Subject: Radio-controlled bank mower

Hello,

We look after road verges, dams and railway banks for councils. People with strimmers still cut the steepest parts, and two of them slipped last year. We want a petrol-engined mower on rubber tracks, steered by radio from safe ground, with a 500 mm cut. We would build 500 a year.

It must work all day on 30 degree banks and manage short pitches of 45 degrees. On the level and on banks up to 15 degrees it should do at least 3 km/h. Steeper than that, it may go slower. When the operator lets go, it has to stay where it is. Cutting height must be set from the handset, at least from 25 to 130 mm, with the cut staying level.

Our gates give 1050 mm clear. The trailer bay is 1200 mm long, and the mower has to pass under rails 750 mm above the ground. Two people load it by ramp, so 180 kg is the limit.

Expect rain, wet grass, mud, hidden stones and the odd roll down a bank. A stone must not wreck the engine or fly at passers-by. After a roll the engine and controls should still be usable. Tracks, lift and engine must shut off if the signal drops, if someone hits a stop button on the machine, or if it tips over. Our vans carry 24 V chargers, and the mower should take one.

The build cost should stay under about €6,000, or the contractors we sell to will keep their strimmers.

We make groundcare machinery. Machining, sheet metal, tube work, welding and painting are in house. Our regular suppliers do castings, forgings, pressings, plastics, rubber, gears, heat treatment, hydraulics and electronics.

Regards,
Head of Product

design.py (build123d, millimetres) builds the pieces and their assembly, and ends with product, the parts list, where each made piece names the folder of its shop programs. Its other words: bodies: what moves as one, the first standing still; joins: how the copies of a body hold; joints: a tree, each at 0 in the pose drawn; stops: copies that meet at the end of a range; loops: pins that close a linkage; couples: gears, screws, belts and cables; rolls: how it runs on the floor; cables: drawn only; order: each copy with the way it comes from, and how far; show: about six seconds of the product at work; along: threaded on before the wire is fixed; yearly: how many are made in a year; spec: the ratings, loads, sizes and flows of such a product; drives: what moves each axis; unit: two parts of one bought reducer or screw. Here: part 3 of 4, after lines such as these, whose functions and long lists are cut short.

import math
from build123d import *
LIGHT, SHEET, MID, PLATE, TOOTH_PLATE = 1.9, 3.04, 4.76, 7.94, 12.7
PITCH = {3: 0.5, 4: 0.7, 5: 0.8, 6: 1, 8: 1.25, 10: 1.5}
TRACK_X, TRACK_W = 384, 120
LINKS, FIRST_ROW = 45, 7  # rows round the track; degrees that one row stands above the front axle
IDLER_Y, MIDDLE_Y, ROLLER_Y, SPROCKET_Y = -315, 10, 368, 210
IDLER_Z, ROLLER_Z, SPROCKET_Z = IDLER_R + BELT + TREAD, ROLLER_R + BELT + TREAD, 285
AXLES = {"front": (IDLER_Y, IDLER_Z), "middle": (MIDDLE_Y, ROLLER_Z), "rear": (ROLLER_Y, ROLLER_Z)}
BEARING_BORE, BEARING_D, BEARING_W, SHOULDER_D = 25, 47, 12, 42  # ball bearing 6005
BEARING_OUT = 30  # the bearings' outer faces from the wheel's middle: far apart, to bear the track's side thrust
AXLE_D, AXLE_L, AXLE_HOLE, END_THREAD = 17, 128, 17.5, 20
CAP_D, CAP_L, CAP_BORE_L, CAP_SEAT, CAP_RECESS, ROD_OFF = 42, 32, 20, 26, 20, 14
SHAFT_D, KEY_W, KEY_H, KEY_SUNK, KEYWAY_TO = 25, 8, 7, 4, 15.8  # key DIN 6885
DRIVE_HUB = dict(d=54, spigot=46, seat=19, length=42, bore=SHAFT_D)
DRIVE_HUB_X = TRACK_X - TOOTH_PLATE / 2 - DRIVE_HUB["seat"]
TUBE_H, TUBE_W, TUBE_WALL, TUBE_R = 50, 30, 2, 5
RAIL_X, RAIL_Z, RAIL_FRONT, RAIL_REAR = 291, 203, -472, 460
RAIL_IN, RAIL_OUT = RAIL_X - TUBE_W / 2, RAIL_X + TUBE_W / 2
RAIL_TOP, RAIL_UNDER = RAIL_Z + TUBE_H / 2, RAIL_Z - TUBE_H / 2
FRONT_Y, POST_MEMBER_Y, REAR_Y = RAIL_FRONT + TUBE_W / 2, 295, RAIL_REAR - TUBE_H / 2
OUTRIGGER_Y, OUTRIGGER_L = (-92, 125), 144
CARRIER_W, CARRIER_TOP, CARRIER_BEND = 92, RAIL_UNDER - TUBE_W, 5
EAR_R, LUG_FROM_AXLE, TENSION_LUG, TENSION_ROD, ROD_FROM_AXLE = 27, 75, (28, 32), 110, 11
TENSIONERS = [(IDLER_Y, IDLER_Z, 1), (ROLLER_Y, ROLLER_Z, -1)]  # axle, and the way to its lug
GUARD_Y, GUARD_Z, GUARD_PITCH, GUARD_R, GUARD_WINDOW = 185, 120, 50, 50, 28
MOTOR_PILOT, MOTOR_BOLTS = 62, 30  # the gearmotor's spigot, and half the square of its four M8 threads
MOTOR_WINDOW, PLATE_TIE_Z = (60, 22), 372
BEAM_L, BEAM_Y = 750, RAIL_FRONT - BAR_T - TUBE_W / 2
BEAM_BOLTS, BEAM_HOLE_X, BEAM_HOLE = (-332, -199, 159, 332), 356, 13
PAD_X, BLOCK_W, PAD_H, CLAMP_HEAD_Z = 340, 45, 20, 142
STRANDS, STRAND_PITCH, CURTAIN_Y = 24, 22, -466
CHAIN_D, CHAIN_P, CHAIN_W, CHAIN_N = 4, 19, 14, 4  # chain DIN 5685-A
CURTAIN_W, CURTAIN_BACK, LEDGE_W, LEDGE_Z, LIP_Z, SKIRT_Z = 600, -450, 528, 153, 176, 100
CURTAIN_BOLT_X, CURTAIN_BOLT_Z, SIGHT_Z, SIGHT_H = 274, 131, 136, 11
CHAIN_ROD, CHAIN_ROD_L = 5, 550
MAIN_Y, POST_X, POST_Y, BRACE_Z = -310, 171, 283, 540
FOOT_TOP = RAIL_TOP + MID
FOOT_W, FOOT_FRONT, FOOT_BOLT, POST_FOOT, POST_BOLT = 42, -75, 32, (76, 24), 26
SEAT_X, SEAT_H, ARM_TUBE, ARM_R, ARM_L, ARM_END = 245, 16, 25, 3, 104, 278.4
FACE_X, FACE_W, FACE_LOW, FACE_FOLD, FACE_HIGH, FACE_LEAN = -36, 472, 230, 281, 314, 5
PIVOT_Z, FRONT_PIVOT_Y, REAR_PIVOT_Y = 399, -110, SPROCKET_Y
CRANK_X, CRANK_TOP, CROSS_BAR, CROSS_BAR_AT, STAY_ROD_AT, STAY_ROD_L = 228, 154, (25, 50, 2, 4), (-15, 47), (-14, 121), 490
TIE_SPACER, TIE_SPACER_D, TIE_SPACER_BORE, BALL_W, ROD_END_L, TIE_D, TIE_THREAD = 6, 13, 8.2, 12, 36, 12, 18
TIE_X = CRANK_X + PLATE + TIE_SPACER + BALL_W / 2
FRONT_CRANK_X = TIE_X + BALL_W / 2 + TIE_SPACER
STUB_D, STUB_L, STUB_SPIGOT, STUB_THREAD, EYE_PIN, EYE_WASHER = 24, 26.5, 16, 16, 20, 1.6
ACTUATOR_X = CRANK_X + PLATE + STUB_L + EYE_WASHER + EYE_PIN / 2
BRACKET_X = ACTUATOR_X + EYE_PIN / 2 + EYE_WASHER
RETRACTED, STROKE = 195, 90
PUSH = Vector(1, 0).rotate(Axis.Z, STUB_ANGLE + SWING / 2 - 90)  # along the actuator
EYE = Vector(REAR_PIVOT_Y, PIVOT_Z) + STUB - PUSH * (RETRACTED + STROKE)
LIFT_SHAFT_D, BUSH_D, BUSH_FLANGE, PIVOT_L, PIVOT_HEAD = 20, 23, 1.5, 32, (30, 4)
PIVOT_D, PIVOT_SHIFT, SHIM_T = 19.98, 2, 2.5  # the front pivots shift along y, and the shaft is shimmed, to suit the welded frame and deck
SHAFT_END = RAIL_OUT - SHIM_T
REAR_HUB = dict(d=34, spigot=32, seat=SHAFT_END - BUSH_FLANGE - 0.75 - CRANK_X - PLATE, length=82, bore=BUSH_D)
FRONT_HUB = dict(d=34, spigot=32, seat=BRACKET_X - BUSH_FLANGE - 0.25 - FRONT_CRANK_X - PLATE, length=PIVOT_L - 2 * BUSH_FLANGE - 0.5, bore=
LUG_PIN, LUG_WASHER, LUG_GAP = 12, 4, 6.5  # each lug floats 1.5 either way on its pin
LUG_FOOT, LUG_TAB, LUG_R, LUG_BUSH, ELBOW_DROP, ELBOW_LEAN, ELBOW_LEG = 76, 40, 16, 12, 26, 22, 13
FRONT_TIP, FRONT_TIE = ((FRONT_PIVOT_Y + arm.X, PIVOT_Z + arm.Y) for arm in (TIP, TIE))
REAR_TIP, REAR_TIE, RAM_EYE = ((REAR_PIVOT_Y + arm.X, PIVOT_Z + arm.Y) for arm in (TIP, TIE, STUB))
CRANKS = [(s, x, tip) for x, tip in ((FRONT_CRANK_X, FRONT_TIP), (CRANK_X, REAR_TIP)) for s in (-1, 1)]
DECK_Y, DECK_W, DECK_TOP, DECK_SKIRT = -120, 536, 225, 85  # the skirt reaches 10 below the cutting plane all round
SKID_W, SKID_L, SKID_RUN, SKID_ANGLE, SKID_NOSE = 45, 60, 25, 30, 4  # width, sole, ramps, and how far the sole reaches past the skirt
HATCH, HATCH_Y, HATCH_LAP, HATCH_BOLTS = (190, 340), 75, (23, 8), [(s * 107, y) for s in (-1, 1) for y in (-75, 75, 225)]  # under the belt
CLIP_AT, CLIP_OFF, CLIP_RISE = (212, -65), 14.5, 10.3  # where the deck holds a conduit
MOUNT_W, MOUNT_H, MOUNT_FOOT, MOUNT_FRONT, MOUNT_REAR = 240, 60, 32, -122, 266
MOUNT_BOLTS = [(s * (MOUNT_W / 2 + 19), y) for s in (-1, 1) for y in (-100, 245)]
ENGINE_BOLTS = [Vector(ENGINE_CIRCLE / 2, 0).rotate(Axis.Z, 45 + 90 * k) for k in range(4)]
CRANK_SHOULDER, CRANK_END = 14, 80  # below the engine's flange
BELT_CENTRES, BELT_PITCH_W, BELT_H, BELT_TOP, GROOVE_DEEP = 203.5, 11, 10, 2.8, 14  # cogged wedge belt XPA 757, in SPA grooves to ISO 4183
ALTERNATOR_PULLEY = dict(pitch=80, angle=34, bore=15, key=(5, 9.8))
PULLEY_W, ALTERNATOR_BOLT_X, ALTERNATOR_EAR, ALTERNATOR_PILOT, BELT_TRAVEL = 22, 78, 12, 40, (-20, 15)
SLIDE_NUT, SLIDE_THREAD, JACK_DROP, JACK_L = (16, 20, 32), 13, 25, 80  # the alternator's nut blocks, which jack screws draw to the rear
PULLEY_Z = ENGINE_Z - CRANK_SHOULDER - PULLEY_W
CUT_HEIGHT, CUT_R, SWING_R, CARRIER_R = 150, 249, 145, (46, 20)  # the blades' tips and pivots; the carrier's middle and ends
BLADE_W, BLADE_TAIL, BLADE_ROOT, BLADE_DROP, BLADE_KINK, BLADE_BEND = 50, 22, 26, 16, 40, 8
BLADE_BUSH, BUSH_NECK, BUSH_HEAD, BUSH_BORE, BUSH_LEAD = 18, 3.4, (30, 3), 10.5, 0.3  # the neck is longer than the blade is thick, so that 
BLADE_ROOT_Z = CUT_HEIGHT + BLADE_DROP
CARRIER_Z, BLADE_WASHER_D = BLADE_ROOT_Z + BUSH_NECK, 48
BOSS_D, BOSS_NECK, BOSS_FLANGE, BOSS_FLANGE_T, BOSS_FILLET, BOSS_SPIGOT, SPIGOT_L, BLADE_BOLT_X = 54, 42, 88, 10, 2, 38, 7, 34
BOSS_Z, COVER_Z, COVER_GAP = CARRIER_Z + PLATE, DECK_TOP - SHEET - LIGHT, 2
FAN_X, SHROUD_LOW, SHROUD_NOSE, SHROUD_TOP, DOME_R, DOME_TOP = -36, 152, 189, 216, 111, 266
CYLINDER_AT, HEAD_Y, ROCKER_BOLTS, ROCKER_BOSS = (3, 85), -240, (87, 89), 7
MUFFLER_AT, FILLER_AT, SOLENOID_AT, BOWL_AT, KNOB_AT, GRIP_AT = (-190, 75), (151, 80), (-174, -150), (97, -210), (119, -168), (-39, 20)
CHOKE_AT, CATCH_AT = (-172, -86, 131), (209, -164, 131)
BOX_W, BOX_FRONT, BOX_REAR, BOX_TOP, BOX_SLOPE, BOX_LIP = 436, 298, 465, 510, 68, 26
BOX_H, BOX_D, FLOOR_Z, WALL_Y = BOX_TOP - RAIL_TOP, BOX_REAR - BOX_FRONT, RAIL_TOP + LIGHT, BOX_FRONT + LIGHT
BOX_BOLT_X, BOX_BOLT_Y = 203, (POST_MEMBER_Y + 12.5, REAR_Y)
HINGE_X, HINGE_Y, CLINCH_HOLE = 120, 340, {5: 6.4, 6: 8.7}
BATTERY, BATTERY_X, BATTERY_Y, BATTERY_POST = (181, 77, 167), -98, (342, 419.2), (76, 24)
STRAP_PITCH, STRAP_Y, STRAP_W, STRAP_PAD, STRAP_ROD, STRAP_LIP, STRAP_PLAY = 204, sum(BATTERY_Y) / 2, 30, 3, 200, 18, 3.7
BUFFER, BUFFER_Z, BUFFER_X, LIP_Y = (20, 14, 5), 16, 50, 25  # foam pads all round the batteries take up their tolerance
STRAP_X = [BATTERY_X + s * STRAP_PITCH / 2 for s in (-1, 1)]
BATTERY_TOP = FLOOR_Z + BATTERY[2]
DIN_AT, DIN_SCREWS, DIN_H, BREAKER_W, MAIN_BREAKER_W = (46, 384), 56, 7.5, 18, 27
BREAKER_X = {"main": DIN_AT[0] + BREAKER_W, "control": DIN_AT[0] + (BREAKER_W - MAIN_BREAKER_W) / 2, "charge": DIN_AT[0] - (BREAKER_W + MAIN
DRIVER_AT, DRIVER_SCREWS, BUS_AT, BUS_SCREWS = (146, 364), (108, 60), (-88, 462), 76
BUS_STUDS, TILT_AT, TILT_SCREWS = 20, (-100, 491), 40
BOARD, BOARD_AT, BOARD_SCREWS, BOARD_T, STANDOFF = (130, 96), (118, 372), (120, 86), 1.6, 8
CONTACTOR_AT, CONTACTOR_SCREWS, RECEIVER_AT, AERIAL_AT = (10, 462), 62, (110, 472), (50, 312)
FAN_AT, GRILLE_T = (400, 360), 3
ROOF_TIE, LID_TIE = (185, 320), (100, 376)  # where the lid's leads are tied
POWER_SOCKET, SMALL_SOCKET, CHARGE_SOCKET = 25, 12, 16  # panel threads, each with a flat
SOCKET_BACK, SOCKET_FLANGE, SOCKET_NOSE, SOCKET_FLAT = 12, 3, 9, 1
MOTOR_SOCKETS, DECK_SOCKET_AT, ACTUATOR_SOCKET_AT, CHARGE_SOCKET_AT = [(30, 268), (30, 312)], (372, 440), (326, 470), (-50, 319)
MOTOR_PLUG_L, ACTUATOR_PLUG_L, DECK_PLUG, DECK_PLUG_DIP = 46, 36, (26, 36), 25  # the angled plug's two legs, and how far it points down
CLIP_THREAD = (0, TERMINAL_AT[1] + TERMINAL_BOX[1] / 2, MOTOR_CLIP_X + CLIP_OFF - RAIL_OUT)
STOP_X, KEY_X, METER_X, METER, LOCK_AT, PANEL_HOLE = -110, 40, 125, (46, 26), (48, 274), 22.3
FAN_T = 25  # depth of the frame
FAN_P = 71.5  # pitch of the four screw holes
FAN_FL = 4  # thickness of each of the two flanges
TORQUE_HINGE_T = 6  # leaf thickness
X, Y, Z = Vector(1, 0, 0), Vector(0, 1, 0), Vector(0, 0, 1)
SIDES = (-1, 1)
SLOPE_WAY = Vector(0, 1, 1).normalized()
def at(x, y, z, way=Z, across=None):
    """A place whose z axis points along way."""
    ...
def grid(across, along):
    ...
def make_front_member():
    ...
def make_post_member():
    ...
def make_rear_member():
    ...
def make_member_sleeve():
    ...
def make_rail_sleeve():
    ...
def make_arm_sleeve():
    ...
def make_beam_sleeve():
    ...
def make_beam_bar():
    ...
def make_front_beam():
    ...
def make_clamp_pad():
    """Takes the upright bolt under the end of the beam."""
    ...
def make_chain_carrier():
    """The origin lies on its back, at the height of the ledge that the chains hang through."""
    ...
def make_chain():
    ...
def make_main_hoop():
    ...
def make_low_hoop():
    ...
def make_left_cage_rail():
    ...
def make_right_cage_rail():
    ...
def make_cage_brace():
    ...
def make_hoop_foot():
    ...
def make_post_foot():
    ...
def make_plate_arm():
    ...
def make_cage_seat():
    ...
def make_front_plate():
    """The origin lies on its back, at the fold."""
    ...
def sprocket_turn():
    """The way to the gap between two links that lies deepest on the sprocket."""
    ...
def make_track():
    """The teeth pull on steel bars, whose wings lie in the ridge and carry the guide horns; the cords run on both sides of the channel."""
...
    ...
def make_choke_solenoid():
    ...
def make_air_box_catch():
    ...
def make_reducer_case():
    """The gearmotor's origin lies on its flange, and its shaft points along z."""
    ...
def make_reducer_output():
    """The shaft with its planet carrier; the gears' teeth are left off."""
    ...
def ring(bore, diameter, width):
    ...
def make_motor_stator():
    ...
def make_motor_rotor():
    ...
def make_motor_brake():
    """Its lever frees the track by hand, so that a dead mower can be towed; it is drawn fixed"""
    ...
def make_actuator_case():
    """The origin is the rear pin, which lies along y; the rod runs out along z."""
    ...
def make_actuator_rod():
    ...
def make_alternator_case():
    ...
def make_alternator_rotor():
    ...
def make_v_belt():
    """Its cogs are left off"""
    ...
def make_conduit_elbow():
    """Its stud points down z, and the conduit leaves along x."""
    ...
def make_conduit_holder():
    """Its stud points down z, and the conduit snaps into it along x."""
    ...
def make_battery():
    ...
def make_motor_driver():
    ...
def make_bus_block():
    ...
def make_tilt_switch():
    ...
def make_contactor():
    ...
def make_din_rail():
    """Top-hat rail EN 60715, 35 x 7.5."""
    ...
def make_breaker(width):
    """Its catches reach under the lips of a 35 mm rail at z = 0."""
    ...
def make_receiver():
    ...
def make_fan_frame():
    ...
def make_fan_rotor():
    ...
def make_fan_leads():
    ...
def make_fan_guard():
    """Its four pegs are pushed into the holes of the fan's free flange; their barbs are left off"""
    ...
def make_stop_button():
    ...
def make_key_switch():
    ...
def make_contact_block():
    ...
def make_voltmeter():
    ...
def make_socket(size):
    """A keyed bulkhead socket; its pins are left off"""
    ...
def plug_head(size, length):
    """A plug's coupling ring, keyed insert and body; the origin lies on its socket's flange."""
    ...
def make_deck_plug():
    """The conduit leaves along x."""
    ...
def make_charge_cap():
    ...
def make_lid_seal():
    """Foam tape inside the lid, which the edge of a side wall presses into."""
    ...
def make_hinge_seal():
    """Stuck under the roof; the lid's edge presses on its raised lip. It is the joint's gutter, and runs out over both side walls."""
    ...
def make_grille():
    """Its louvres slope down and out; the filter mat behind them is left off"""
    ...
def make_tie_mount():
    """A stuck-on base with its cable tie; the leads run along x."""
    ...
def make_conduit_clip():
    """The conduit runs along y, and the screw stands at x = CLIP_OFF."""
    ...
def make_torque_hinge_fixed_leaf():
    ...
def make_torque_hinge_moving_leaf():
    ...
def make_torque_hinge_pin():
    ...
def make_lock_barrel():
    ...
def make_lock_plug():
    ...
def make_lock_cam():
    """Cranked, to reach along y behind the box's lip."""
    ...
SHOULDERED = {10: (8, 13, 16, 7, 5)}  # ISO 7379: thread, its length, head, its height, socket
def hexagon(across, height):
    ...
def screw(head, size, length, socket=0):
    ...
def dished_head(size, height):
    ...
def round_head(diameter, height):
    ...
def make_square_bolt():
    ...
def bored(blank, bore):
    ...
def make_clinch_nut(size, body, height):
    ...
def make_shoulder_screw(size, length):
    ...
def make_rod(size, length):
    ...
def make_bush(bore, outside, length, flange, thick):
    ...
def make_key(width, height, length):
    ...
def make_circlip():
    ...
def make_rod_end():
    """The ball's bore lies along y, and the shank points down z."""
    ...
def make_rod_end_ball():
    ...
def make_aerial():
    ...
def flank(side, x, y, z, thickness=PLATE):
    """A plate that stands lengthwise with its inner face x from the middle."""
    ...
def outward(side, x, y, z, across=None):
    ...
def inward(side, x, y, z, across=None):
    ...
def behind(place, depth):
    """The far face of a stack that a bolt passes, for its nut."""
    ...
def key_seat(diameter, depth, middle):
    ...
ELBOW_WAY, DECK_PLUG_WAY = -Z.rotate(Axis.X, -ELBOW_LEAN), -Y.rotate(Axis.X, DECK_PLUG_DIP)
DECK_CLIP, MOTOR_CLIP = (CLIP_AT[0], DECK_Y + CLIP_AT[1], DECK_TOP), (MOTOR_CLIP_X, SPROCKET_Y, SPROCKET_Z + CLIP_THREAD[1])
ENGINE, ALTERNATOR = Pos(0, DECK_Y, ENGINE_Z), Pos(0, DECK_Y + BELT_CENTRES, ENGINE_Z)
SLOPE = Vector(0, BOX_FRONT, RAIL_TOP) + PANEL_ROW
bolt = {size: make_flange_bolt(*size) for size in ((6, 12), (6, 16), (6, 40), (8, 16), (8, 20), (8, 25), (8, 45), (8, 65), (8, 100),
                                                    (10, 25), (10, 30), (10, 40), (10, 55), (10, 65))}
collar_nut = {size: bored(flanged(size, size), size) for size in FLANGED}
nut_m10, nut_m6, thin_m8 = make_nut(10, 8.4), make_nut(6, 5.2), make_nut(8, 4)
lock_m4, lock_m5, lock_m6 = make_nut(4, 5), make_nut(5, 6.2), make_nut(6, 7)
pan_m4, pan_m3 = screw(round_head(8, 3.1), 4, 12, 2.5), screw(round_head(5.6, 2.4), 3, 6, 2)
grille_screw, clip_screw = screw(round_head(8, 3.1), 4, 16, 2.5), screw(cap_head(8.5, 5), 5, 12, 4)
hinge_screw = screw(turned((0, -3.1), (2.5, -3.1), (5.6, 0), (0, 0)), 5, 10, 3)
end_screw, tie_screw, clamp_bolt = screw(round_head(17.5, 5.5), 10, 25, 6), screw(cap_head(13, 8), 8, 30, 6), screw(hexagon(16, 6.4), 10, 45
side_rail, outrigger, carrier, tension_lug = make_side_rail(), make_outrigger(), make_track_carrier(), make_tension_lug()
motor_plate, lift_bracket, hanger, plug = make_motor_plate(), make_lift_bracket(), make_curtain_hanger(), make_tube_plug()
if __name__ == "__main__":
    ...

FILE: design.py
    track, idler, roller, axle, wheel_sleeve, circlip = make_track(), make_front_idler(), make_roller(), make_axle(), make_wheel_sleeve(), make_circlip()
    inner_ring, outer_ring = ring(BEARING_BORE, 32, BEARING_W), ring(32.6, BEARING_D, BEARING_W)
    axle_cap, tension_cap, tension_rod, end_washer = make_axle_cap(), make_tension_cap(), make_rod(10, TENSION_ROD), make_end_washer()
    sprocket, sprocket_hub, guard, sprocket_key = make_sprocket(), make_sprocket_hub(), make_sprocket_guard(), make_key(KEY_W, KEY_H, 32)
    reducer, output, stator, rotor, brake = make_reducer_case(), make_reducer_output(), make_motor_stator(), make_motor_rotor(), make_motor_brake()
    rear_crank, front_crank, rear_hub, front_hub, stub = make_rear_crank(), make_front_crank(), make_rear_hub(), make_front_hub(), make_crank_stub()
    shaft_bush, pivot_bush, lug_bush = *[make_bush(LIFT_SHAFT_D, BUSH_D, length, 30, BUSH_FLANGE) for length in (16.5, 11.5)], make_bush(10, LUG_BUSH, 9, 18, 1)
    pivot_sleeve, lug_pin, eye_pin = make_pivot_sleeve(), make_shoulder_screw(10, LUG_PIN), make_shoulder_screw(10, EYE_PIN)
    tie_rod, tie_spacer, rod_end, ball = make_tie_rod(), make_tie_spacer(), make_rod_end(), make_rod_end_ball()
    actuator, ram, deck_lug, elbow, chain = make_actuator_case(), make_actuator_rod(), make_deck_lug(), make_conduit_elbow(), make_chain()
    pad, hoop_foot, post_foot, arm, seat, square_bolt = make_clamp_pad(), make_hoop_foot(), make_post_foot(), make_plate_arm(), make_cage_seat(), make_square_bolt()
    skid, slide_nut, blade, blade_bush, holder = make_skid(), make_slide_nut(), make_blade(), make_blade_bush(), make_conduit_holder()
    jack_screw, shim, lug_washer = screw(hexagon(10, 4), 6, JACK_L), ring(10.5, 30, SHIM_T), ring(8.4, 21, LUG_WASHER)
    box_side, battery, breaker, contact_block = make_box_side(), make_battery(), make_breaker(BREAKER_W), make_contact_block()
    fixed_leaf, lid_leaf, hinge_pin = make_torque_hinge_fixed_leaf(), make_torque_hinge_moving_leaf(), make_torque_hinge_pin()
    member_sleeve, rail_sleeve, arm_sleeve, beam_sleeve = make_member_sleeve(), make_rail_sleeve(), make_arm_sleeve(), make_beam_sleeve()
    lid_seal, grille, tie_mount, conduit_clip = make_lid_seal(), make_grille(), make_tie_mount(), make_conduit_clip()
    clinch_m5, clinch_m6 = make_clinch_nut(5, 8.7, 2), make_clinch_nut(6, 11, 4)
    power_socket, small_socket, deck_plug = make_socket(POWER_SOCKET), make_socket(SMALL_SOCKET), make_deck_plug()
    motor_plug, actuator_plug = plug_head(POWER_SOCKET, MOTOR_PLUG_L), plug_head(SMALL_SOCKET, ACTUATOR_PLUG_L)
    engine_screw, cover_screw, buffer = dished_head(6, 6), round_head(10, 4), make_battery_buffer()
    thin_nut = {size: bored(hexagon(size + 5, 5), size) for size in (10, SMALL_SOCKET, CHARGE_SOCKET, 22, POWER_SOCKET)}

    wheels = [outward(s, TRACK_X, y, z) for y, z in AXLES.values() for s in SIDES]
    flanges = [(s * TRACK_X + t * CARRIER_W / 2, X * t) for s in SIDES for t in SIDES]
    middle_caps = [at(x, *AXLES["middle"], way) for x, way in flanges]
    end_caps = [at(x, y, z, way, Y * back) for y, z, back in TENSIONERS for x, way in flanges]
    tension_lines = [cap * at(0, 0, ROD_OFF, X, Z) for cap in end_caps]
    motors = [outward(s, RAIL_OUT, SPROCKET_Y, SPROCKET_Z) for s in SIDES]
    shafts = [outward(s, RAIL_OUT, SPROCKET_Y, SPROCKET_Z, sprocket_turn()) for s in SIDES]
    drive_hubs = [shaft * Pos(0, 0, DRIVE_HUB_X - RAIL_OUT) for shaft in shafts]
    guard_bolts = [outward(s, TRACK_X + CARRIER_W / 2 + SHEET, GUARD_Y + t * GUARD_PITCH / 2, GUARD_Z) for s in SIDES for t in SIDES]
    rear_hubs = [inward(s, CRANK_X + PLATE + REAR_HUB["seat"], REAR_PIVOT_Y, PIVOT_Z) for s in SIDES]
    front_hubs = [inward(s, FRONT_CRANK_X + PLATE + FRONT_HUB["seat"], FRONT_PIVOT_Y, PIVOT_Z) for s in SIDES]
    pivots = [inward(s, BRACKET_X, FRONT_PIVOT_Y, PIVOT_Z) for s in SIDES]
    lug_pins = [inward(s, x, *tip) for s, x, tip in CRANKS]
    eye_seats = [inward(s, BRACKET_X, EYE.X, EYE.Y) for s in SIDES] + [outward(s, CRANK_X + PLATE + STUB_L, *RAM_EYE) for s in SIDES]
    tie_balls = [inward(s, TIE_X, *FRONT_TIE) for s in SIDES] + [outward(s, TIE_X, *REAR_TIE) for s in SIDES]
    rod_ends = [at(s * TIE_X, *tie, way, Z) for tie, way in ((FRONT_TIE, -Y), (REAR_TIE, Y)) for s in SIDES]
    stay_y, stay_z = REAR_PIVOT_Y + STAY_ROD_AT[0], PIVOT_Z + STAY_ROD_AT[1]
    push, up = Vector(0, PUSH.X, PUSH.Y), Vector(0, -PUSH.Y, PUSH.X)
    mount_bolts = [Pos(x, DECK_Y + y, DECK_TOP + SHEET) for x, y in MOUNT_BOLTS]
    hatch_bolts = [at(x, DECK_Y + y, COVER_Z, -Z) for x, y in HATCH_BOLTS]
    clips = [at(s * x, y, z, Z, X * s) for x, y, z in (DECK_CLIP, MOTOR_CLIP) for s in SIDES]
    blade_washer = at(0, DECK_Y, CARRIER_Z, -Z)
    blade_pivots = [at(0, DECK_Y + s * SWING_R, BLADE_ROOT_Z, Z, X * s) for s in SIDES]
    skids = [Pos(s * (DECK_W / 2 - SHEET - SKID_W / 2), DECK_Y + t * (DECK_W / 2 + SKID_NOSE - SKID_L / 2), DECK_TOP - DECK_SKIRT - SHEET) for t in SIDES for s in SIDES]
    ears = [ALTERNATOR * Pos(s * ALTERNATOR_BOLT_X, 0, 0) for s in SIDES]
    head = ENGINE * at(CYLINDER_AT[0], HEAD_Y, CYLINDER_AT[1], -Y, X)
    exhaust = ENGINE * at(CYLINDER_AT[0] - 54, *MUFFLER_AT, -X, -Y)
    dome, filler, relay = ENGINE * Pos(FAN_X, 0, SHROUD_TOP), ENGINE * Pos(*FILLER_AT, 220), ENGINE * Pos(*SOLENOID_AT, SHROUD_LOW + 5)
    choke, catch = ENGINE * at(*CHOKE_AT, -X), ENGINE * at(*CATCH_AT, X, Y)
    engine_screws = [head * Pos(u, v, ROCKER_BOSS) for u, v in grid(*ROCKER_BOLTS)] + [dome * Pos(0, 10 - DOME_R, 3), choke * Pos(0, 0, 49), catch * Pos(0, 0, 12)]
    cover_screws = [filler * Pos(0, 0, 36), relay * Pos(0, 0, 50), ENGINE * Pos(-144, MUFFLER_AT[0], MUFFLER_AT[1] + 53), ENGINE * at(153, -218, 71, -Y)]
    seat_bolts = [at(s * SEAT_X, FRONT_Y, RAIL_UNDER, -Z) for s in SIDES]
    foot_bolts = [Pos(s * RAIL_X, MAIN_Y + FOOT_BOLT, FOOT_TOP) for s in SIDES]
    post_bolts = [Pos(s * POST_X + t * POST_BOLT, POST_Y, FOOT_TOP) for s in SIDES for t in SIDES]
    box_bolts = [at(s * BOX_BOLT_X, y, RAIL_TOP - TUBE_W, -Z) for s in SIDES for y in BOX_BOLT_Y]
    floor_spots = [(at(x, y, RAIL_TOP, -Z), 4 + LIGHT) for x, y in floor_screws()[:4]] + [(Pos(x, y, FLOOR_Z + 1), 1 + LIGHT) for x, y in floor_screws()[4:]]
    wall_spots = [(at(x, BOX_FRONT, z, -Y), 4 + LIGHT) for x, z in wall_screws()]
    grilles = [outward(s, BOX_W / 2, *FAN_AT) for s in SIDES]
    grille_spots = [(place * Pos(u, v, GRILLE_T), GRILLE_T + LIGHT + flange) for place, flange in zip(grilles, (0, FAN_FL)) for u, v in grid(FAN_P, FAN_P)]
    fan = outward(1, BOX_W / 2 - LIGHT - FAN_T, *FAN_AT, -Z)
    hinges = [at(s * HINGE_X, HINGE_Y, BOX_TOP, Z, Y) for s in SIDES]
    hinge_spots = [Pos(x, y, BOX_TOP) for leaf in (1, -1) for x, y in hinge_screws(leaf)]
    small_screws = floor_spots + wall_spots
    motor_sockets = [at(x, BOX_FRONT, z, -Y, X) for x, z in MOTOR_SOCKETS]
    deck_sockets = [outward(s, BOX_W / 2, *DECK_SOCKET_AT, DECK_PLUG_WAY) for s in SIDES]
    actuator_sockets = [outward(s, BOX_W / 2, *ACTUATOR_SOCKET_AT, Z) for s in SIDES]
    charge_socket, mated = Pos(*CHARGE_SOCKET_AT, BOX_TOP), Pos(0, 0, SOCKET_FLANGE)
    switches = [at(*(SLOPE + X * x), SLOPE_WAY, X) for x in (STOP_X, KEY_X)]
    breakers = {name: Pos(x, DIN_AT[1], FLOOR_Z + DIN_H) for name, x in BREAKER_X.items()}
    buffers = [at(BATTERY_X + s * BUFFER_X, y, RAIL_TOP + BUFFER_Z, way, X) for y, way in ((WALL_Y, Y), (BOX_REAR - 2 * LIGHT, -Y)) for s in SIDES]
    buffers += [at(BATTERY_X + s * BATTERY[0] / 2, STRAP_Y + t * LIP_Y, BATTERY_TOP + STRAP_PAD - STRAP_LIP + BUFFER[1] / 2, X * s, Y) for s in SIDES for t in SIDES]
    lock = at(LOCK_AT[0], BOX_REAR, LOCK_AT[1], Y, X)

    assembly = Compound(children=[
        *[at(s * RAIL_X, (RAIL_FRONT + RAIL_REAR) / 2, RAIL_Z, Z, Y) * side_rail for s in SIDES],  # Side rail
        Pos(0, FRONT_Y, RAIL_Z) * make_front_member(),  # Front member-1
        Pos(0, POST_MEMBER_Y, RAIL_TOP - TUBE_W / 2) * make_post_member(),  # Post member-1
        Pos(0, REAR_Y, RAIL_TOP - TUBE_W / 2) * make_rear_member(),  # Rear member-1
        *[place * member_sleeve for place in [behind(b, TUBE_W) for b in box_bolts] + [b * Pos(0, 0, -MID) for b in post_bolts]],  # Member sleeve
        *[place * rail_sleeve for place in [behind(b, TUBE_H) for b in seat_bolts] + [b * Pos(0, 0, -MID) for b in foot_bolts]],  # Rail sleeve
        at(0, RAIL_FRONT, RAIL_Z, -Y, X) * make_beam_bar(),  # Beam bar-1
        *[Pos(s * (RAIL_IN + OUTRIGGER_L / 2), y, RAIL_UNDER - TUBE_W / 2) * outrigger for y in OUTRIGGER_Y for s in SIDES],  # Outrigger
        *[Pos(s * TRACK_X, 0, 0) * carrier for s in SIDES],  # Track carrier
        *[cap * at(LUG_FROM_AXLE, 0, 0, X, Z) * tension_lug for cap in end_caps],  # Tension lug
        *[flank(s, RAIL_OUT, SPROCKET_Y, SPROCKET_Z) * motor_plate for s in SIDES],  # Motor plate
        *[flank(s, BRACKET_X, FRONT_PIVOT_Y, PIVOT_Z) * lift_bracket for s in SIDES],  # Lift bracket
        *[at(s * CURTAIN_BOLT_X, CURTAIN_BACK + PLATE * (s > 0), CURTAIN_BOLT_Z, Y * -s, X * s) * hanger for s in SIDES],  # Curtain hanger
        *[at(s * RAIL_X, RAIL_REAR, RAIL_Z, Y, Z) * plug for s in SIDES],  # Rail plug

        *[Pos(s * TRACK_X, 0, 0) * track for s in SIDES],  # Track
        *[place * idler for place in wheels[:2]],  # Front idler
        *[place * roller for place in wheels[2:]],  # Roller
        *[place * Pos(0, 0, z) * outer_ring for place in wheels for z in (-BEARING_OUT, BEARING_OUT - BEARING_W)],  # Bearing outer ring
        *[place * Pos(0, 0, z) * inner_ring for place in wheels for z in (-BEARING_OUT, BEARING_OUT - BEARING_W)],  # Bearing inner ring
        *[place * Pos(0, 0, BEARING_OUT) * circlip for place in wheels],  # Circlip
        *[place * wheel_sleeve for place in wheels],  # Wheel sleeve
        *[place * Pos(0, 0, -AXLE_L / 2) * axle for place in wheels],  # Axle
        *[cap * axle_cap for cap in middle_caps],  # Axle cap
        *[cap * tension_cap for cap in end_caps],  # Tension cap
        *[cap * Pos(0, 0, CAP_SEAT) * end_screw for cap in end_caps + middle_caps],  # Axle screw
        *[line * Pos(0, 0, ROD_FROM_AXLE + TENSION_ROD) * tension_rod for line in tension_lines],  # Tension rod
        *[line * at(0, 0, LUG_FROM_AXLE, -Z, Y) * nut_m10 for line in tension_lines],  # Tension nut
        *[line * at(0, 0, LUG_FROM_AXLE + PLATE, Z, Y) * nut_m10 for line in tension_lines],  # Tension lock nut

        *[place * reducer for place in motors],  # Reducer case
        *[place * Pos(0, 0, z) * ring(30, 55, 13) for place in motors for z in (-4, 28)],  # Reducer bearing
        *[place * Pos(0, 0, 44) * ring(30, 55, 7) for place in motors],  # Reducer seal
        *[place * output for place in shafts],  # Reducer output
        *[place * stator for place in motors],  # Motor stator
        *[place * rotor for place in motors],  # Motor rotor
        *[place * Rot(0, 0, -45 * s) * brake for s, place in zip(SIDES, motors)],  # Motor brake
        *[place * Pos(u, v, PLATE) * bolt[8, 20] for place in motors for u, v in grid(2 * MOTOR_BOLTS, 2 * MOTOR_BOLTS)],  # Motor bolt
        *[place * key_seat(SHAFT_D, KEY_SUNK, 20) * sprocket_key for place in drive_hubs],  # Sprocket key
        *[place * sprocket_hub for place in drive_hubs],  # Sprocket hub
        *[place * Pos(0, 0, DRIVE_HUB["seat"]) * sprocket for place in drive_hubs],  # Sprocket
        *[place * Pos(0, 0, DRIVE_HUB["length"]) * end_washer for place in drive_hubs],  # End washer
        *[place * Pos(0, 0, DRIVE_HUB["length"] + PLATE) * bolt[10, 25] for place in drive_hubs],  # Sprocket bolt
        *[flank(s, TRACK_X + CARRIER_W / 2, GUARD_Y, GUARD_Z, SHEET) * guard for s in SIDES],  # Sprocket guard
        *[place * bolt[8, 20] for place in guard_bolts],  # Guard bolt
        *[behind(place, SHEET + MID) * collar_nut[8] for place in guard_bolts],  # Guard nut

        at(0, REAR_PIVOT_Y, PIVOT_Z, X) * make_lift_shaft(),  # Lift shaft-1
        *[outward(s, SHAFT_END, REAR_PIVOT_Y, PIVOT_Z) * shim for s in SIDES],  # Shaft shim
        *[outward(s, RAIL_OUT + PLATE, REAR_PIVOT_Y, PIVOT_Z) * bolt[10, 25] for s in SIDES],  # Lift shaft bolt
        *[flank(s, CRANK_X, REAR_PIVOT_Y, PIVOT_Z) * rear_crank for s in SIDES],  # Rear crank
        *[place * rear_hub for place in rear_hubs],  # Rear hub
        *[end * shaft_bush for place in rear_hubs for end in (behind(place, 0), place * Pos(0, 0, REAR_HUB["length"]))],  # Shaft bush
        Pos(0, REAR_PIVOT_Y + CROSS_BAR_AT[0], PIVOT_Z + CROSS_BAR_AT[1]) * make_cross_bar(),  # Cross bar-1
        *[outward(s, CRANK_X + PLATE, *RAM_EYE) * stub for s in SIDES],  # Crank stub
        at(STAY_ROD_L / 2, stay_y, stay_z, X) * make_rod(6, STAY_ROD_L),  # Stay rod-1
        *[place * nut_m6 for s in SIDES for place in (inward(s, CRANK_X, stay_y, stay_z), outward(s, CRANK_X + PLATE, stay_y, stay_z))],  # Stay nut
        *[flank(s, FRONT_CRANK_X, FRONT_PIVOT_Y, PIVOT_Z) * front_crank for s in SIDES],  # Front crank
        *[place * front_hub for place in front_hubs],  # Front hub
        *[end * pivot_bush for place in front_hubs for end in (behind(place, 0), place * Pos(0, 0, FRONT_HUB["length"]))],  # Pivot bush
        *[place * pivot_sleeve for place in pivots],  # Pivot sleeve
        *[place * Pos(0, 0, PIVOT_L + PIVOT_HEAD[1]) * bolt[10, 55] for place in pivots],  # Pivot bolt
        *[behind(place, PLATE) * collar_nut[10] for place in pivots],  # Pivot nut
        *[place * lug_washer for place in lug_pins],  # Lug washer
        *[place * Pos(0, 0, LUG_WASHER) * lug_pin for place in lug_pins],  # Lug pin
        *[behind(place, BALL_W / 2 + TIE_SPACER + PLATE) * thin_m8 for place in tie_balls],  # Pin nut
        *[at(s * TIE_X, (FRONT_TIE[0] + REAR_TIE[0]) / 2, REAR_TIE[1], Y) * tie_rod for s in SIDES],  # Tie rod
        *[place * rod_end for place in rod_ends],  # Rod end
        *[place * ball for place in rod_ends],  # Rod end ball
        *[behind(place, ROD_END_L) * thin_m8 for place in rod_ends],  # Tie nut
        *[behind(place, BALL_W / 2) * tie_spacer for place in tie_balls],  # Tie spacer
        *[place * Pos(0, 0, BALL_W / 2) * tie_screw for place in tie_balls],  # Tie screw
        *[at(s * ACTUATOR_X, EYE.X, EYE.Y, push, up) * actuator for s in SIDES],  # Actuator case
        *[at(s * ACTUATOR_X, *RAM_EYE, push, up) * ram for s in SIDES],  # Actuator rod
        *[place * ring(8.4, 16, EYE_WASHER) for place in eye_seats],  # Eye washer
        *[place * Pos(0, 0, EYE_WASHER) * eye_pin for place in eye_seats],  # Eye pin

        Pos(0, DECK_Y, DECK_TOP) * make_deck(),  # Deck-1
        *[place * skid for place in skids],  # Skid
        *[flank(s, x - LUG_GAP - PLATE, *tip) * deck_lug for s, x, tip in CRANKS],  # Deck lug
        *[outward(s, x - LUG_GAP, *tip) * lug_bush for s, x, tip in CRANKS],  # Lug bush
        *[inward(s, FRONT_CRANK_X - LUG_GAP - PLATE, FRONT_TIP[0], FRONT_TIP[1] - ELBOW_DROP, ELBOW_WAY) * elbow for s in SIDES],  # Conduit elbow
        *[inward(s, CRANK_X - LUG_GAP - PLATE, REAR_TIP[0], REAR_TIP[1] - ELBOW_DROP) * holder for s in SIDES],  # Conduit holder
        *[place * conduit_clip for place in clips],  # Conduit clip
        *[place * Pos(CLIP_OFF, 0, 1.6) * clip_screw for place in clips],  # Clip screw
        *[behind(place * Pos(CLIP_OFF, 0, 0), SHEET) * lock_m5 for place in clips[:2]],  # Clip nut
        Pos(0, DECK_Y, COVER_Z) * make_belt_cover(),  # Belt cover-1
        *[place * bolt[6, 12] for place in hatch_bolts],  # Cover bolt
        *[behind(place, SHEET + LIGHT) * clinch_m6 for place in hatch_bolts],  # Cover nut
        ENGINE * make_engine_mount(),  # Engine mount-1
        *[place * bolt[8, 16] for place in mount_bolts],  # Mount bolt
        *[behind(place, 2 * SHEET) * collar_nut[8] for place in mount_bolts],  # Mount nut
        ENGINE * make_engine_block(),  # Engine block-1
        ENGINE * make_crankshaft(),  # Crankshaft-1
        ENGINE * make_engine_cover(),  # Engine cover-1
        dome * make_starter_dome(),  # Starter dome-1
        dome * make_recoil_reel(),  # Recoil reel-1
        dome * Pos(*GRIP_AT, DOME_TOP - SHROUD_TOP) * make_starter_grip(),  # Starter grip-1
        head * make_rocker_cover(),  # Rocker cover-1
        *[place * engine_screw for place in engine_screws],  # Engine screw
        *[place * cover_screw for place in cover_screws],  # Engine cover screw
        exhaust * make_muffler(),  # Muffler-1
        exhaust * Pos(0, 0, 76) * make_muffler_shield(),  # Muffler shield-1
        exhaust * Pos(0, -11, 129.5) * make_tailpipe(),  # Tailpipe-1
        ENGINE * make_air_box(),  # Air box-1
        ENGINE * make_carburettor(),  # Carburettor-1
        ENGINE * make_fuel_tank(),  # Fuel tank-1
        filler * make_filler_cap(),  # Filler cap-1
        relay * make_starter_relay(),  # Starter relay-1
        ENGINE * Pos(CHOKE_AT) * make_choke_bracket(),  # Choke bracket-1
        choke * make_choke_solenoid(),  # Choke solenoid-1
        catch * make_air_box_catch(),  # Air box catch-1
        ENGINE * make_flywheel_brake(),  # Flywheel brake-1

        *[behind(ENGINE * Pos(spot), SHEET) * bolt[8, 16] for spot in ENGINE_BOLTS],  # Engine bolt
        ENGINE * key_seat(SHAFT_D, KEY_SUNK, -43) * make_key(KEY_W, KEY_H, 50),  # Crankshaft key-1
        Pos(0, DECK_Y, PULLEY_Z) * make_engine_pulley(),  # Engine pulley-1
        Pos(0, DECK_Y, BOSS_Z) * make_blade_boss(),  # Blade boss-1
        Pos(0, DECK_Y, CARRIER_Z) * make_blade_carrier(),  # Blade carrier-1
        *[place * Pos(0, 0, -BLADE_DROP) * blade for place in blade_pivots],  # Blade
        *[place * blade_bush for place in blade_pivots],  # Blade bush
        *[behind(place, BUSH_HEAD[1]) * bolt[10, 30] for place in blade_pivots],  # Blade pivot bolt
        *[place * Pos(0, 0, BUSH_NECK + PLATE) * collar_nut[10] for place in blade_pivots],  # Blade pivot nut
        blade_washer * make_blade_washer(),  # Blade washer-1
        blade_washer * Pos(0, 0, PLATE) * bolt[10, 65],  # Blade bolt-1
        *[at(s * BLADE_BOLT_X, DECK_Y, CARRIER_Z, -Z) * bolt[8, 20] for s in SIDES],  # Blade drive bolt
        ALTERNATOR * make_alternator_case(),  # Alternator case-1
        ALTERNATOR * make_alternator_rotor(),  # Alternator rotor-1
        *[place * Pos(0, 0, ALTERNATOR_EAR) * bolt[8, 25] for place in ears],  # Alternator bolt
        *[place * Pos(0, 0, -SHEET) * slide_nut for place in ears],  # Slide nut
        *[ENGINE * at(s * ALTERNATOR_BOLT_X, MOUNT_REAR, -SHEET - JACK_DROP, Y) * jack_screw for s in SIDES],  # Jack screw
        ALTERNATOR * key_seat(ALTERNATOR_PULLEY["bore"], 3, -24) * make_key(5, 5, 16),  # Alternator key-1
        Pos(0, DECK_Y + BELT_CENTRES, PULLEY_Z) * make_alternator_pulley(),  # Alternator pulley-1
        at(0, DECK_Y + BELT_CENTRES, PULLEY_Z, -Z) * ring(6.4, 18, 1.6),  # Pulley washer-1
        at(0, DECK_Y + BELT_CENTRES, PULLEY_Z - 1.6, -Z) * bolt[6, 16],  # Pulley bolt-1
        Pos(0, DECK_Y, PULLEY_Z + PULLEY_W / 2) * make_v_belt(),  # V-belt-1

        Pos(0, BEAM_Y, RAIL_Z) * make_front_beam(),  # Front beam-1
        *[at(x, BEAM_Y + TUBE_W / 2, RAIL_Z, Y) * beam_sleeve for x in BEAM_BOLTS],  # Beam sleeve
        *[outward(s, BEAM_L / 2, BEAM_Y, RAIL_Z, Z) * plug for s in SIDES],  # Beam plug
        *[at(x, BEAM_Y - TUBE_W / 2, RAIL_Z, -Y, X) * bolt[10, 40] for x in BEAM_BOLTS],  # Beam bolt
        *[Pos(s * PAD_X, BEAM_Y, RAIL_UNDER - PAD_H) * pad for s in SIDES],  # Clamp pad
        *[at(s * PAD_X, BEAM_Y, RAIL_UNDER - PAD_H, -Z, X) * collar_nut[10] for s in SIDES],  # Clamp nut
        *[at(s * PAD_X, BEAM_Y, CLAMP_HEAD_Z, -Z, X) * clamp_bolt for s in SIDES],  # Clamp bolt
        Pos(0, CURTAIN_BACK, LEDGE_Z) * make_chain_carrier(),  # Chain carrier-1
        *[at(s * CURTAIN_BOLT_X, CURTAIN_BACK - LIGHT, CURTAIN_BOLT_Z, -Y, X) * square_bolt for s in SIDES],  # Carrier bolt
        *[Pos((k - (STRANDS - 1) / 2) * STRAND_PITCH, CURTAIN_Y, LEDGE_Z + CHAIN_ROD) * chain for k in range(STRANDS)],  # Chain
        at(CHAIN_ROD_L / 2, CURTAIN_Y, LEDGE_Z + CHAIN_ROD / 2, X) * make_rod(CHAIN_ROD, CHAIN_ROD_L),  # Chain rod-1
        *[outward(s, LEDGE_W / 2, CURTAIN_Y, LEDGE_Z + CHAIN_ROD / 2) * lock_m5 for s in SIDES],  # Chain rod nut

        Pos(0, 0, 0) * make_main_hoop(),  # Main hoop-1
        Pos(0, 0, 0) * make_low_hoop(),  # Low hoop-1
        Pos(0, 0, 0) * make_left_cage_rail(),  # Left cage rail-1
        Pos(0, 0, 0) * make_right_cage_rail(),  # Right cage rail-1
        Pos(0, POST_Y, BRACE_Z) * make_cage_brace(),  # Cage brace-1
        *[Pos(s * RAIL_X, MAIN_Y, RAIL_TOP) * hoop_foot for s in SIDES],  # Hoop foot
        *[Pos(s * POST_X, POST_Y, RAIL_TOP) * post_foot for s in SIDES],  # Post foot
        *[at(s * (ARM_END - ARM_L / 2), FRONT_Y, RAIL_TOP + SEAT_H + ARM_TUBE / 2, Z, X * s) * arm for s in SIDES],  # Plate arm
        Pos(FACE_X, FRONT_Y - ARM_TUBE / 2, FACE_FOLD) * make_front_plate(),  # Front plate-1
        *[Pos(s * SEAT_X, FRONT_Y, RAIL_TOP) * seat for s in SIDES],  # Cage seat
        *[place * bolt[8, 100] for place in seat_bolts],  # Seat bolt
        *[behind(place, TUBE_H + SEAT_H + ARM_TUBE) * arm_sleeve for place in seat_bolts],  # Arm sleeve
        *[place * bolt[8, 65] for place in foot_bolts],  # Foot bolt
        *[place * bolt[8, 45] for place in post_bolts],  # Post bolt
        *[behind(place, TUBE_H + SEAT_H + ARM_TUBE) * collar_nut[8] for place in seat_bolts],  # Seat nut
        *[behind(place, stack) * collar_nut[8] for places, stack in ((foot_bolts, MID + TUBE_H), (post_bolts, MID + TUBE_W)) for place in places],  # Cage nut

        Pos(0, BOX_FRONT, RAIL_TOP) * make_box(),  # Box-1
        *[flank(s, BOX_W / 2 - LIGHT, BOX_FRONT, RAIL_TOP, LIGHT) * box_side for s in SIDES],  # Box side
        *[place * bolt[6, 40] for place in box_bolts],  # Box bolt
        *[behind(place, LIGHT + TUBE_W) * clinch_m6 for place in box_bolts],  # Box nut
        *[at(BATTERY_X, y, FLOOR_Z, Z, X * s) * battery for s, y in zip(SIDES, BATTERY_Y)],  # Battery
        Pos(BATTERY_X, STRAP_Y, BATTERY_TOP) * make_battery_pad(),  # Battery pad-1
        *[place * buffer for place in buffers],  # Battery buffer
        Pos(BATTERY_X, STRAP_Y, BATTERY_TOP + STRAP_PAD) * make_battery_strap(),  # Battery strap-1
        *[Pos(x, STRAP_Y, RAIL_TOP - 12 + STRAP_ROD) * make_rod(6, STRAP_ROD) for x in STRAP_X],  # Strap rod
        *[at(x, STRAP_Y, z, way, Y) * lock_m6 for z, way in ((FLOOR_Z, Z), (RAIL_TOP, -Z), (BATTERY_TOP + STRAP_PAD + SHEET, Z)) for x in STRAP_X],  # Strap nut
        Pos(*DRIVER_AT, FLOOR_Z) * make_motor_driver(),  # Motor driver-1
        Pos(*DIN_AT, FLOOR_Z) * make_din_rail(),  # Breaker rail-1
        breakers["main"] * make_breaker(MAIN_BREAKER_W),  # Breaker-1
        breakers["control"] * breaker,  # Control breaker-1
        breakers["charge"] * breaker,  # Charge breaker-1
        at(CONTACTOR_AT[0], WALL_Y, CONTACTOR_AT[1], Y, -X) * make_contactor(),  # Contactor-1
        at(BUS_AT[0], WALL_Y, BUS_AT[1], Y, -X) * make_bus_block(),  # Bus block-1
        at(TILT_AT[0], WALL_Y, TILT_AT[1], Y, -X) * make_tilt_switch(),  # Tilt switch-1
        at(RECEIVER_AT[0], WALL_Y, RECEIVER_AT[1], Y, -X) * make_receiver(),  # Receiver-1
        *[at(x, BOX_FRONT, z, Y) * ring(3, 4.2, STANDOFF) for x, z in board_screws()],  # Standoff
        at(BOARD_AT[0], BOX_FRONT + STANDOFF, BOARD_AT[1], Y, -X) * make_control_board(),  # Control board-1
        *[at(x, BOX_FRONT + STANDOFF + BOARD_T, z, Y) * pan_m3 for x, z in board_screws()],  # Board screw
        fan * make_fan_frame(),  # Fan frame-1
        fan * make_fan_rotor(),  # Fan rotor-1
        fan * make_fan_leads(),  # Fan leads-1
        fan * make_fan_guard(),  # Finger guard-1
        *[place * pan_m4 for place, _ in small_screws],  # Box screw
        *[place * grille for place in grilles],  # Grille
        *[place * grille_screw for place, _ in grille_spots],  # Grille screw
        *[behind(place, stack) * lock_m4 for place, stack in small_screws + grille_spots],  # Box screw nut
        *[place * Pos(0, 0, TORQUE_HINGE_T + 0.3) * hinge_screw for place in hinge_spots],  # Hinge screw
        *[behind(place, LIGHT) * clinch_m5 for place in hinge_spots],  # Clinch nut
        *[place * tie_mount for place in [at(x, y, BOX_TOP - LIGHT, -Z, X) for x, y in (ROOF_TIE, LID_TIE)] + [inward(s, RAIL_OUT, SPROCKET_Y, PLATE_TIE_Z) for s in SIDES]],  # Tie mount
        *[place * power_socket for place in motor_sockets],  # Motor socket
        *[place * mated * motor_plug for place in motor_sockets],  # Motor plug
        *[place * power_socket for place in deck_sockets],  # Deck socket
        *[place * mated * deck_plug for place in deck_sockets],  # Deck plug
        *[behind(place, LIGHT) * thin_nut[POWER_SOCKET] for place in deck_sockets + motor_sockets],  # Power socket nut
        *[place * small_socket for place in actuator_sockets],  # Actuator socket
        *[place * mated * actuator_plug for place in actuator_sockets],  # Actuator plug
        *[behind(place, LIGHT) * thin_nut[SMALL_SOCKET] for place in actuator_sockets],  # Actuator socket nut
        charge_socket * make_socket(CHARGE_SOCKET),  # Charge socket-1
        charge_socket * mated * make_charge_cap(),  # Charge cap-1
        behind(charge_socket, LIGHT) * thin_nut[CHARGE_SOCKET],  # Charge socket nut-1
        Pos(*AERIAL_AT, BOX_TOP) * make_aerial(),  # Aerial-1
        behind(Pos(*AERIAL_AT, BOX_TOP), LIGHT) * thin_nut[10],  # Aerial nut-1
        Pos(0, BOX_FRONT, RAIL_TOP) * make_lid(),  # Lid-1
        *[Pos(s * (BOX_W - LIGHT) / 2, BOX_FRONT, RAIL_TOP) * lid_seal for s in SIDES],  # Lid seal
        Pos(0, HINGE_Y, BOX_TOP - LIGHT) * make_hinge_seal(),  # Hinge seal-1
        *[place * fixed_leaf for place in hinges],  # Hinge fixed leaf
        *[place * hinge_pin for place in hinges],  # Hinge pin
        *[place * lid_leaf for place in hinges],  # Hinge lid leaf
        switches[0] * make_stop_button(),  # Stop button-1
        switches[1] * make_key_switch(),  # Key switch-1
        *[behind(place, LIGHT) * thin_nut[22] for place in switches],  # Switch nut
        switches[0] * Pos(0, 0, -13) * contact_block,  # Stop button contacts-1
        switches[1] * Pos(0, 0, -13) * contact_block,  # Key switch contacts-1
        at(*(SLOPE + X * METER_X), SLOPE_WAY, X) * make_voltmeter(),  # Voltmeter-1
        lock * make_lock_barrel(),  # Lock barrel-1
        lock * make_lock_plug(),  # Lock plug-1
        lock * make_lock_cam(),  # Lock cam-1
        behind(lock, LIGHT) * bored(hexagon(19, 2.5), 16),  # Lock nut-1
    ])


# The product

BLUE, BLACK, ZINC, PLASTIC, RED = "#0b3fc2 paint", "#101012 paint", "zinc steel", "#161618 plastic", "#d6282b plastic"
S235, S355, DC01, BAR, CAST = "mild steel S235", "structural steel S355", "steel DC01", "free-cutting steel 11SMnPb30", "aluminium A356"
ENGINE_PEAK, CHARGE_LIMIT, DRIVE_LIMIT = 14, 35, 33  # N m at the crankshaft; amperes that the alternator may give, and that the tracks may draw for long
ENGINE_UNIT = (f"single-cylinder four-stroke petrol engine 224 cc, 4.6 kW at 3600 rpm, governed to 4 kW at 3000 rpm, {ENGINE_PEAK} N m peak, "
               "vertical shaft 25 x 80, pressure oiled for slopes, recoil and 24 V electric start, 7 N m spring flywheel brake with 24 V release")
GEARMOTOR = "planetary gear motor 24 V 600 W 31 A, 32:1, with 24 V spring brake and hand release"
ACTUATOR = f"electric linear actuator 24 V, 1500 N, 6 mm/s, stroke {STROKE}, 10 mm pins, push-only"  # the rod lifts off its nut, so the deck floats up on its skids
ALTERNATOR_UNIT = f"alternator 28 V 55 A with current-limiting regulator, set to {CHARGE_LIMIT} A"
ROD_END_UNIT, HINGE_UNIT, LOCK_UNIT = "female rod end M8, right-hand, bore 8, 10 kN", "torque hinge 50 x 50, left, 2.5 N m, for M5", "slotted quarter-turn latch 16 x 12, cam 29"
STOP_UNIT, KEY_UNIT = "emergency stop button 22 mm, IP65 with panel gasket, 1 NC + 1 NO, 10 A", "key switch 22 mm, IP65 with panel gasket, 1 NO, 10 A"
BEARING_UNIT, FAN_UNIT = "deep groove ball bearing 6005-2RS C3, 25 x 47 x 12, sealed", "axial fan 80 x 80 x 25, 24 V, 64 m3/h"
RATIO = 32


def made(name, material, finish, **more):
    return {name: {"folder": name.lower().replace(" ", "_"), "material": material, "finish": finish, **more}}


def unit(name, material, finish, grams, *threads, **more):
    return {"bought": name, "material": material, "finish": finish, "grams": grams, **({"threads": list(threads)} if threads else {}), **more}


def thread(male, size, start, end, pitch=None):
    return {"male": male, "d": size, "pitch": pitch or PITCH[size], "from": list(start), "to": list(end)}


def male(size, start, end, pitch=None):
    return thread(True, size, (0, 0, start), (0, 0, end), pitch)


def female(size, start, end, spot=(0, 0), pitch=None):
    return thread(False, size, (*spot, start), (*spot, end), pitch)


def flange_bolt(size, length):
    grams = round(0.0062 * size ** 2 * (length + 2.9 * size), 1)
    return unit(f"hex flange bolt M{size} x {length}, class 8.8, zinc plated, DIN 6921, with locking patch", "steel", ZINC, grams, male(size, -2 * PITCH[size], -length))


def flange_nut(size):
    return unit(f"serrated flange nut M{size}, class 8, zinc plated, DIN 6923", "steel", ZINC, round(0.013 * size ** 3, 1), female(size, 0, size))


def shoulder_screw(size, length, grams):
    tip, reach = SHOULDERED[size][:2]
    return unit(f"shoulder screw {size} x {length}, M{tip}, ISO 7379, 12.9, with locking patch", "alloy steel 12.9", "blackened steel", grams, male(tip, -2.8, -reach))


def bulkhead_socket(size, pitch, poles, grams):
    return unit(f"keyed circular bulkhead socket M{size} x {pitch}, {poles}, IP67", "PA6", PLASTIC, grams,
                male(size, 0, -SOCKET_BACK, pitch), male(size, SOCKET_FLANGE, SOCKET_FLANGE + SOCKET_NOSE, pitch))


def coupling(name, size, pitch, grams):
    return unit(f"{name}, screw coupling M{size} x {pitch}, IP67", "PA6", PLASTIC, grams, female(size, 0, SOCKET_NOSE, pitch=pitch))


def panel_nut(size, pitch=1.5):
    return unit(f"panel lock nut M{size} x {pitch}, nylon", "PA6", PLASTIC, 2, female(size, 0, 5, pitch=pitch))


def of(name, *numbers):
    return [f"{name}-{n}" for n in numbers or (1,)]


def every(name, count):
    return of(name, *range(1, count + 1))


def ones(*names):
    return [f"{name}-1" for name in names]


def joined(kind, firsts, seconds):
    """Joins each of the first copies to its own one of the second, which are taken in turn."""
    return [[a, seconds[k % len(seconds)], kind] for k, a in enumerate(firsts)]


def put(copies, way=None, travel=60, **more):
    return {"put": copies, **({"from": list(way), "travel": travel} if way else {}), **more}


def led(copies, *moves):
    """Copies that come in by several moves, listed from their place outward."""
    return put(copies, path=[list(move) for move in moves])


def group(name, steps, way=None, travel=60, **more):
    return [{"group": name, "steps": steps}, put([f"@{name}"], way, travel, **more)]


def hinge(name, on, moves, spot, axis=X, **more):
    return {"name": name, "type": "hinge", "on": on, "moves": moves, "at": list(spot), "axis": list(axis), **more}


HANDS = [("left", -1, 1), ("right", 1, 2)]  # name, side and copy number
WHEELS = [(f"{hand} {axle} wheel", s, 2 * k + n, spot) for k, (axle, spot) in enumerate(AXLES.items()) for hand, s, n in HANDS]
SWING_BLADES = [("first swing blade", -1, 1), ("second swing blade", 1, 2)]
WHEEL_COPIES = every("Front idler", 2) + every("Roller", 4)
ENGINE_PARTS = ones("Engine block", "Engine cover", "Starter dome", "Recoil reel", "Starter grip", "Rocker cover", "Muffler", "Muffler shield", "Tailpipe",
                    "Air box", "Carburettor", "Fuel tank", "Filler cap", "Starter relay", "Choke bracket", "Choke solenoid", "Air box catch", "Flywheel brake")
ENGINE_PARTS += every("Engine screw", 7) + every("Engine cover screw", 4)
MOTOR_POLES, DECK_POLES = "2 x 70 A + 2 x 5 A, coded left or right", "1 x 70 A + 2 x 5 A, coded left or right"

PIECES = {
    **{k: v for name in ("Side rail", "Front member", "Post member", "Rear member", "Beam bar", "Outrigger", "Track carrier", "Tension lug", "Motor plate",
                         "Lift bracket", "Curtain hanger", "Sprocket hub", "Sprocket guard", "Front crank", "Front hub", "Deck", "Skid", "Deck lug", "Engine mount",
                         "Front beam", "Cage seat", "Battery strap") for k, v in made(name, S235, BLACK).items()},
    **{k: v for name in ("Main hoop", "Low hoop", "Left cage rail", "Right cage rail", "Cage brace", "Hoop foot", "Post foot", "Plate arm", "Front plate",
                         "Rear crank", "Rear hub", "Crank stub", "Cross bar") for k, v in made(name, S235, BLUE).items()},
    **{k: v for name in ("Chain carrier", "Belt cover", "Box", "Box side", "Lid") for k, v in made(name, DC01, BLACK).items()},
    **{k: v for name in ("Wheel sleeve", "Tie spacer", "Pivot sleeve", "Blade boss") for k, v in made(name, BAR, ZINC).items()},
    **made("Clamp pad", S235, BLACK, threads=[female(10, 0, PAD_H)]),
    **made("Axle cap", BAR, "blackened steel"), **made("Tension cap", BAR, "blackened steel"), **made("Tie rod", BAR, BLUE),
    **made("Axle", "steel C45", "blackened steel"), **made("Lift shaft", "steel C45", "blackened steel"),
    **{k: v for name in ("Member sleeve", "Rail sleeve", "Arm sleeve", "Beam sleeve") for k, v in made(name, S235, ZINC).items()}, **made("End washer", S355, ZINC),
    **made("Slide nut", S235, ZINC), **made("Blade washer", S355, ZINC), **made("Blade carrier", S355, BLACK), **made("Blade bush", "case-hardening steel 16MnCr5", "blackened steel"),
    **made("Sprocket", S355, BLACK), **made("Front idler", CAST, BLACK), **made("Roller", CAST, BLACK), **made("Blade", "alloy steel 42CrMo4", BLACK),
    **made("Engine pulley", "aluminium 6061-T6", "aluminium"), **made("Alternator pulley", "aluminium 6061-T6", "aluminium"),
    **made("Battery pad", "rubber", "black rubber"), **made("Control board", "FR4", "green"),

    "Track": unit(f"rubber track belt {TRACK_W} x 48 x {LINKS}, steel corded, with embedded steel drive links", "rubber", "#232325 rubber", 9000, flexible=True),
    "Bearing outer ring": unit(BEARING_UNIT, "bearing steel", "steel", 52),
    "Bearing inner ring": unit(BEARING_UNIT, "bearing steel", "steel", 28),
    "Circlip": unit("bore circlip DIN 472 47 x 1.75, groove 49.5 x 1.85", "spring steel", "blackened steel", 7, flexible=True),
    "Reducer case": unit(GEARMOTOR, "aluminium", BLACK, 1350, *[female(8, 0, -15, spot) for spot in grid(2 * MOTOR_BOLTS, 2 * MOTOR_BOLTS)]),
    "Reducer bearing": unit(GEARMOTOR, "bearing steel", "steel", 115),
    "Reducer seal": unit(GEARMOTOR, "steel and NBR", PLASTIC, 15),
    "Reducer output": unit(GEARMOTOR, "steel", "steel", 1500, female(10, DRIVE_HUB_X - RAIL_OUT + 40, DRIVE_HUB_X - RAIL_OUT + 16)),
    "Motor stator": unit(GEARMOTOR, "steel", BLACK, 2050, thread(False, 5, CLIP_THREAD, Vector(CLIP_THREAD) - Y * 13)),
    "Motor rotor": unit(GEARMOTOR, "steel", "steel", 1500),
    "Motor brake": unit(GEARMOTOR, "steel", BLACK, 640),
    "Actuator case": unit(ACTUATOR, "aluminium and zinc", BLACK, 720),
    "Actuator rod": unit(ACTUATOR, "stainless steel", "blackened steel", 270),
    "Rod end": unit(ROD_END_UNIT, "steel", ZINC, 32.7, female(8, -ROD_END_L, 16 - ROD_END_L)),
    "Rod end ball": unit(ROD_END_UNIT, "bearing steel", "chrome", 10.3),
    "Shaft bush": unit("flanged composite bush 20 x 23 x 16.5, flange 30", "steel and PTFE", "steel", 16),
    "Pivot bush": unit("flanged composite bush 20 x 23 x 11.5, flange 30", "steel and PTFE", "steel", 12),
    "Lug bush": unit("flanged composite bush 10 x 12 x 9, flange 18", "steel and PTFE", "steel", 3.5),
    "Engine block": unit(ENGINE_UNIT, "aluminium", "#1d1d1f paint", 7400, *[female(8, 0, 15, (v.X, v.Y)) for v in ENGINE_BOLTS]),
    "Crankshaft": unit(ENGINE_UNIT, "steel", "steel", 3700, female(10, -CRANK_END, 30 - CRANK_END)),
    "Engine cover": unit(ENGINE_UNIT, "PP", RED, 480),
    "Starter dome": unit(ENGINE_UNIT, "PP", RED, 170),
    "Recoil reel": unit(ENGINE_UNIT, "PA6", PLASTIC, 330),
    "Starter grip": unit(ENGINE_UNIT, "PA6", PLASTIC, 15),
    "Rocker cover": unit(ENGINE_UNIT, "steel", "aluminium", 170),
    "Engine screw": unit(ENGINE_UNIT, "steel", ZINC, 5),
    "Muffler": unit(ENGINE_UNIT, "steel", BLACK, 650),
    "Muffler shield": unit(ENGINE_UNIT, "steel", "aluminium", 210),
    "Tailpipe": unit(ENGINE_UNIT, "steel", BLACK, 90),
    "Air box": unit(ENGINE_UNIT, "PP", "#252527 plastic", 330),
    "Carburettor": unit(ENGINE_UNIT, "zinc", "steel", 320),
    "Fuel tank": unit(ENGINE_UNIT, "HDPE", "#252527 plastic", 620),
    "Filler cap": unit(ENGINE_UNIT, "HDPE", PLASTIC, 45),
    "Starter relay": unit(ENGINE_UNIT, "steel", BLACK, 120),
    "Choke bracket": unit(ENGINE_UNIT, "steel", ZINC, 10),
    "Choke solenoid": unit(ENGINE_UNIT, "steel", BLACK, 60),
    "Air box catch": unit(ENGINE_UNIT, "steel", ZINC, 12),
    "Flywheel brake": unit(ENGINE_UNIT, "steel", BLACK, 250),
    "Engine cover screw": unit(ENGINE_UNIT, "steel", "chrome", 3),
    "Alternator case": unit(ALTERNATOR_UNIT, "aluminium", "#1d1d1f paint", 2400),
    "Alternator rotor": unit(ALTERNATOR_UNIT, "steel", "steel", 1700, female(6, 1 - CRANK_SHOULDER - PULLEY_W, 19 - CRANK_SHOULDER - PULLEY_W)),
    "V-belt": unit("cogged wedge V-belt XPA 757, 12.7 x 10", "rubber", "black rubber", 85, flexible=True),
    "Chain": unit(f"link chain DIN5685-A 4 x 19, {CHAIN_N} links, 100 kg, black", "mild steel", BLACK, 22.6),
    "Conduit elbow": unit("conduit elbow 16 with M10 stud, nylon", "PA6", PLASTIC, 14, male(10, 0, -7)),
    "Conduit holder": unit("conduit holder 16 with M10 stud, nylon", "PA6", PLASTIC, 4, male(10, 0, -7)),
    "Rail plug": unit("tube plug 50 x 30, wall 2", "LDPE", PLASTIC, 8),
    "Beam plug": unit("tube plug 50 x 30, wall 2", "LDPE", PLASTIC, 8),
    "Battery": unit("sealed lead-acid battery 12 V 20 Ah, 181 x 77 x 167", "ABS", PLASTIC, 5700),
    "Motor driver": unit(f"dual H-bridge motor driver 24 V, 2 x 60 A, with brake outputs, set ramps and a supply current limit, set to {DRIVE_LIMIT} A after 30 s", "aluminium", BLACK, 480),
    "Breaker rail": unit("top-hat rail EN 60715 35 x 7.5, 66 long", "steel", ZINC, 22),
    **{name: unit(f"DC circuit breaker 1-pole {amps} A, for 35 mm rail", "PA6", "light grey plastic", grams)
       for name, amps, grams in (("Breaker", 125, 170), ("Control breaker", 10, 115), ("Charge breaker", 63, 115))},
    "Contactor": unit("DC contactor 200 A, coil 24 V 4 W", "PA6", PLASTIC, 340),
    "Bus block": unit("bus bar block 250 A, three studs", "PA6", "light grey plastic", 140),
    "Tilt switch": unit("damped tip-over switch 24 V 2 A, opens past 60 degrees", "PA6", PLASTIC, 35),
    "Receiver": unit("radio control receiver 2.4 GHz, 6 channels, 5 V, with failsafe", "ABS", PLASTIC, 15),
    "Aerial": unit("stub aerial 2.4 GHz, M10 bulkhead", "ABS", PLASTIC, 12, male(10, 0, -10, 1)),
    "Fan frame": unit(FAN_UNIT, "PBT-GF30", PLASTIC, 43.5),
    "Fan rotor": unit(FAN_UNIT, "PBT-GF30", PLASTIC, 30),
    "Fan leads": unit(FAN_UNIT, "PVC", RED, 0.18),
    "Finger guard": unit("push-on finger guard 80 x 80", "PA6", PLASTIC, 11),
    "Grille": unit("louvred filter grille for an 80 mm fan, IP54", "ABS", PLASTIC, 22),
    "Tie mount": unit("self-adhesive cable tie mount 19 x 19, with tie 2.5 x 100", "PA6", "white plastic", 2),
    "Conduit clip": unit("P-clip 16 mm, band 12 wide, rubber-lined steel, M5", "steel", "black rubber", 7),
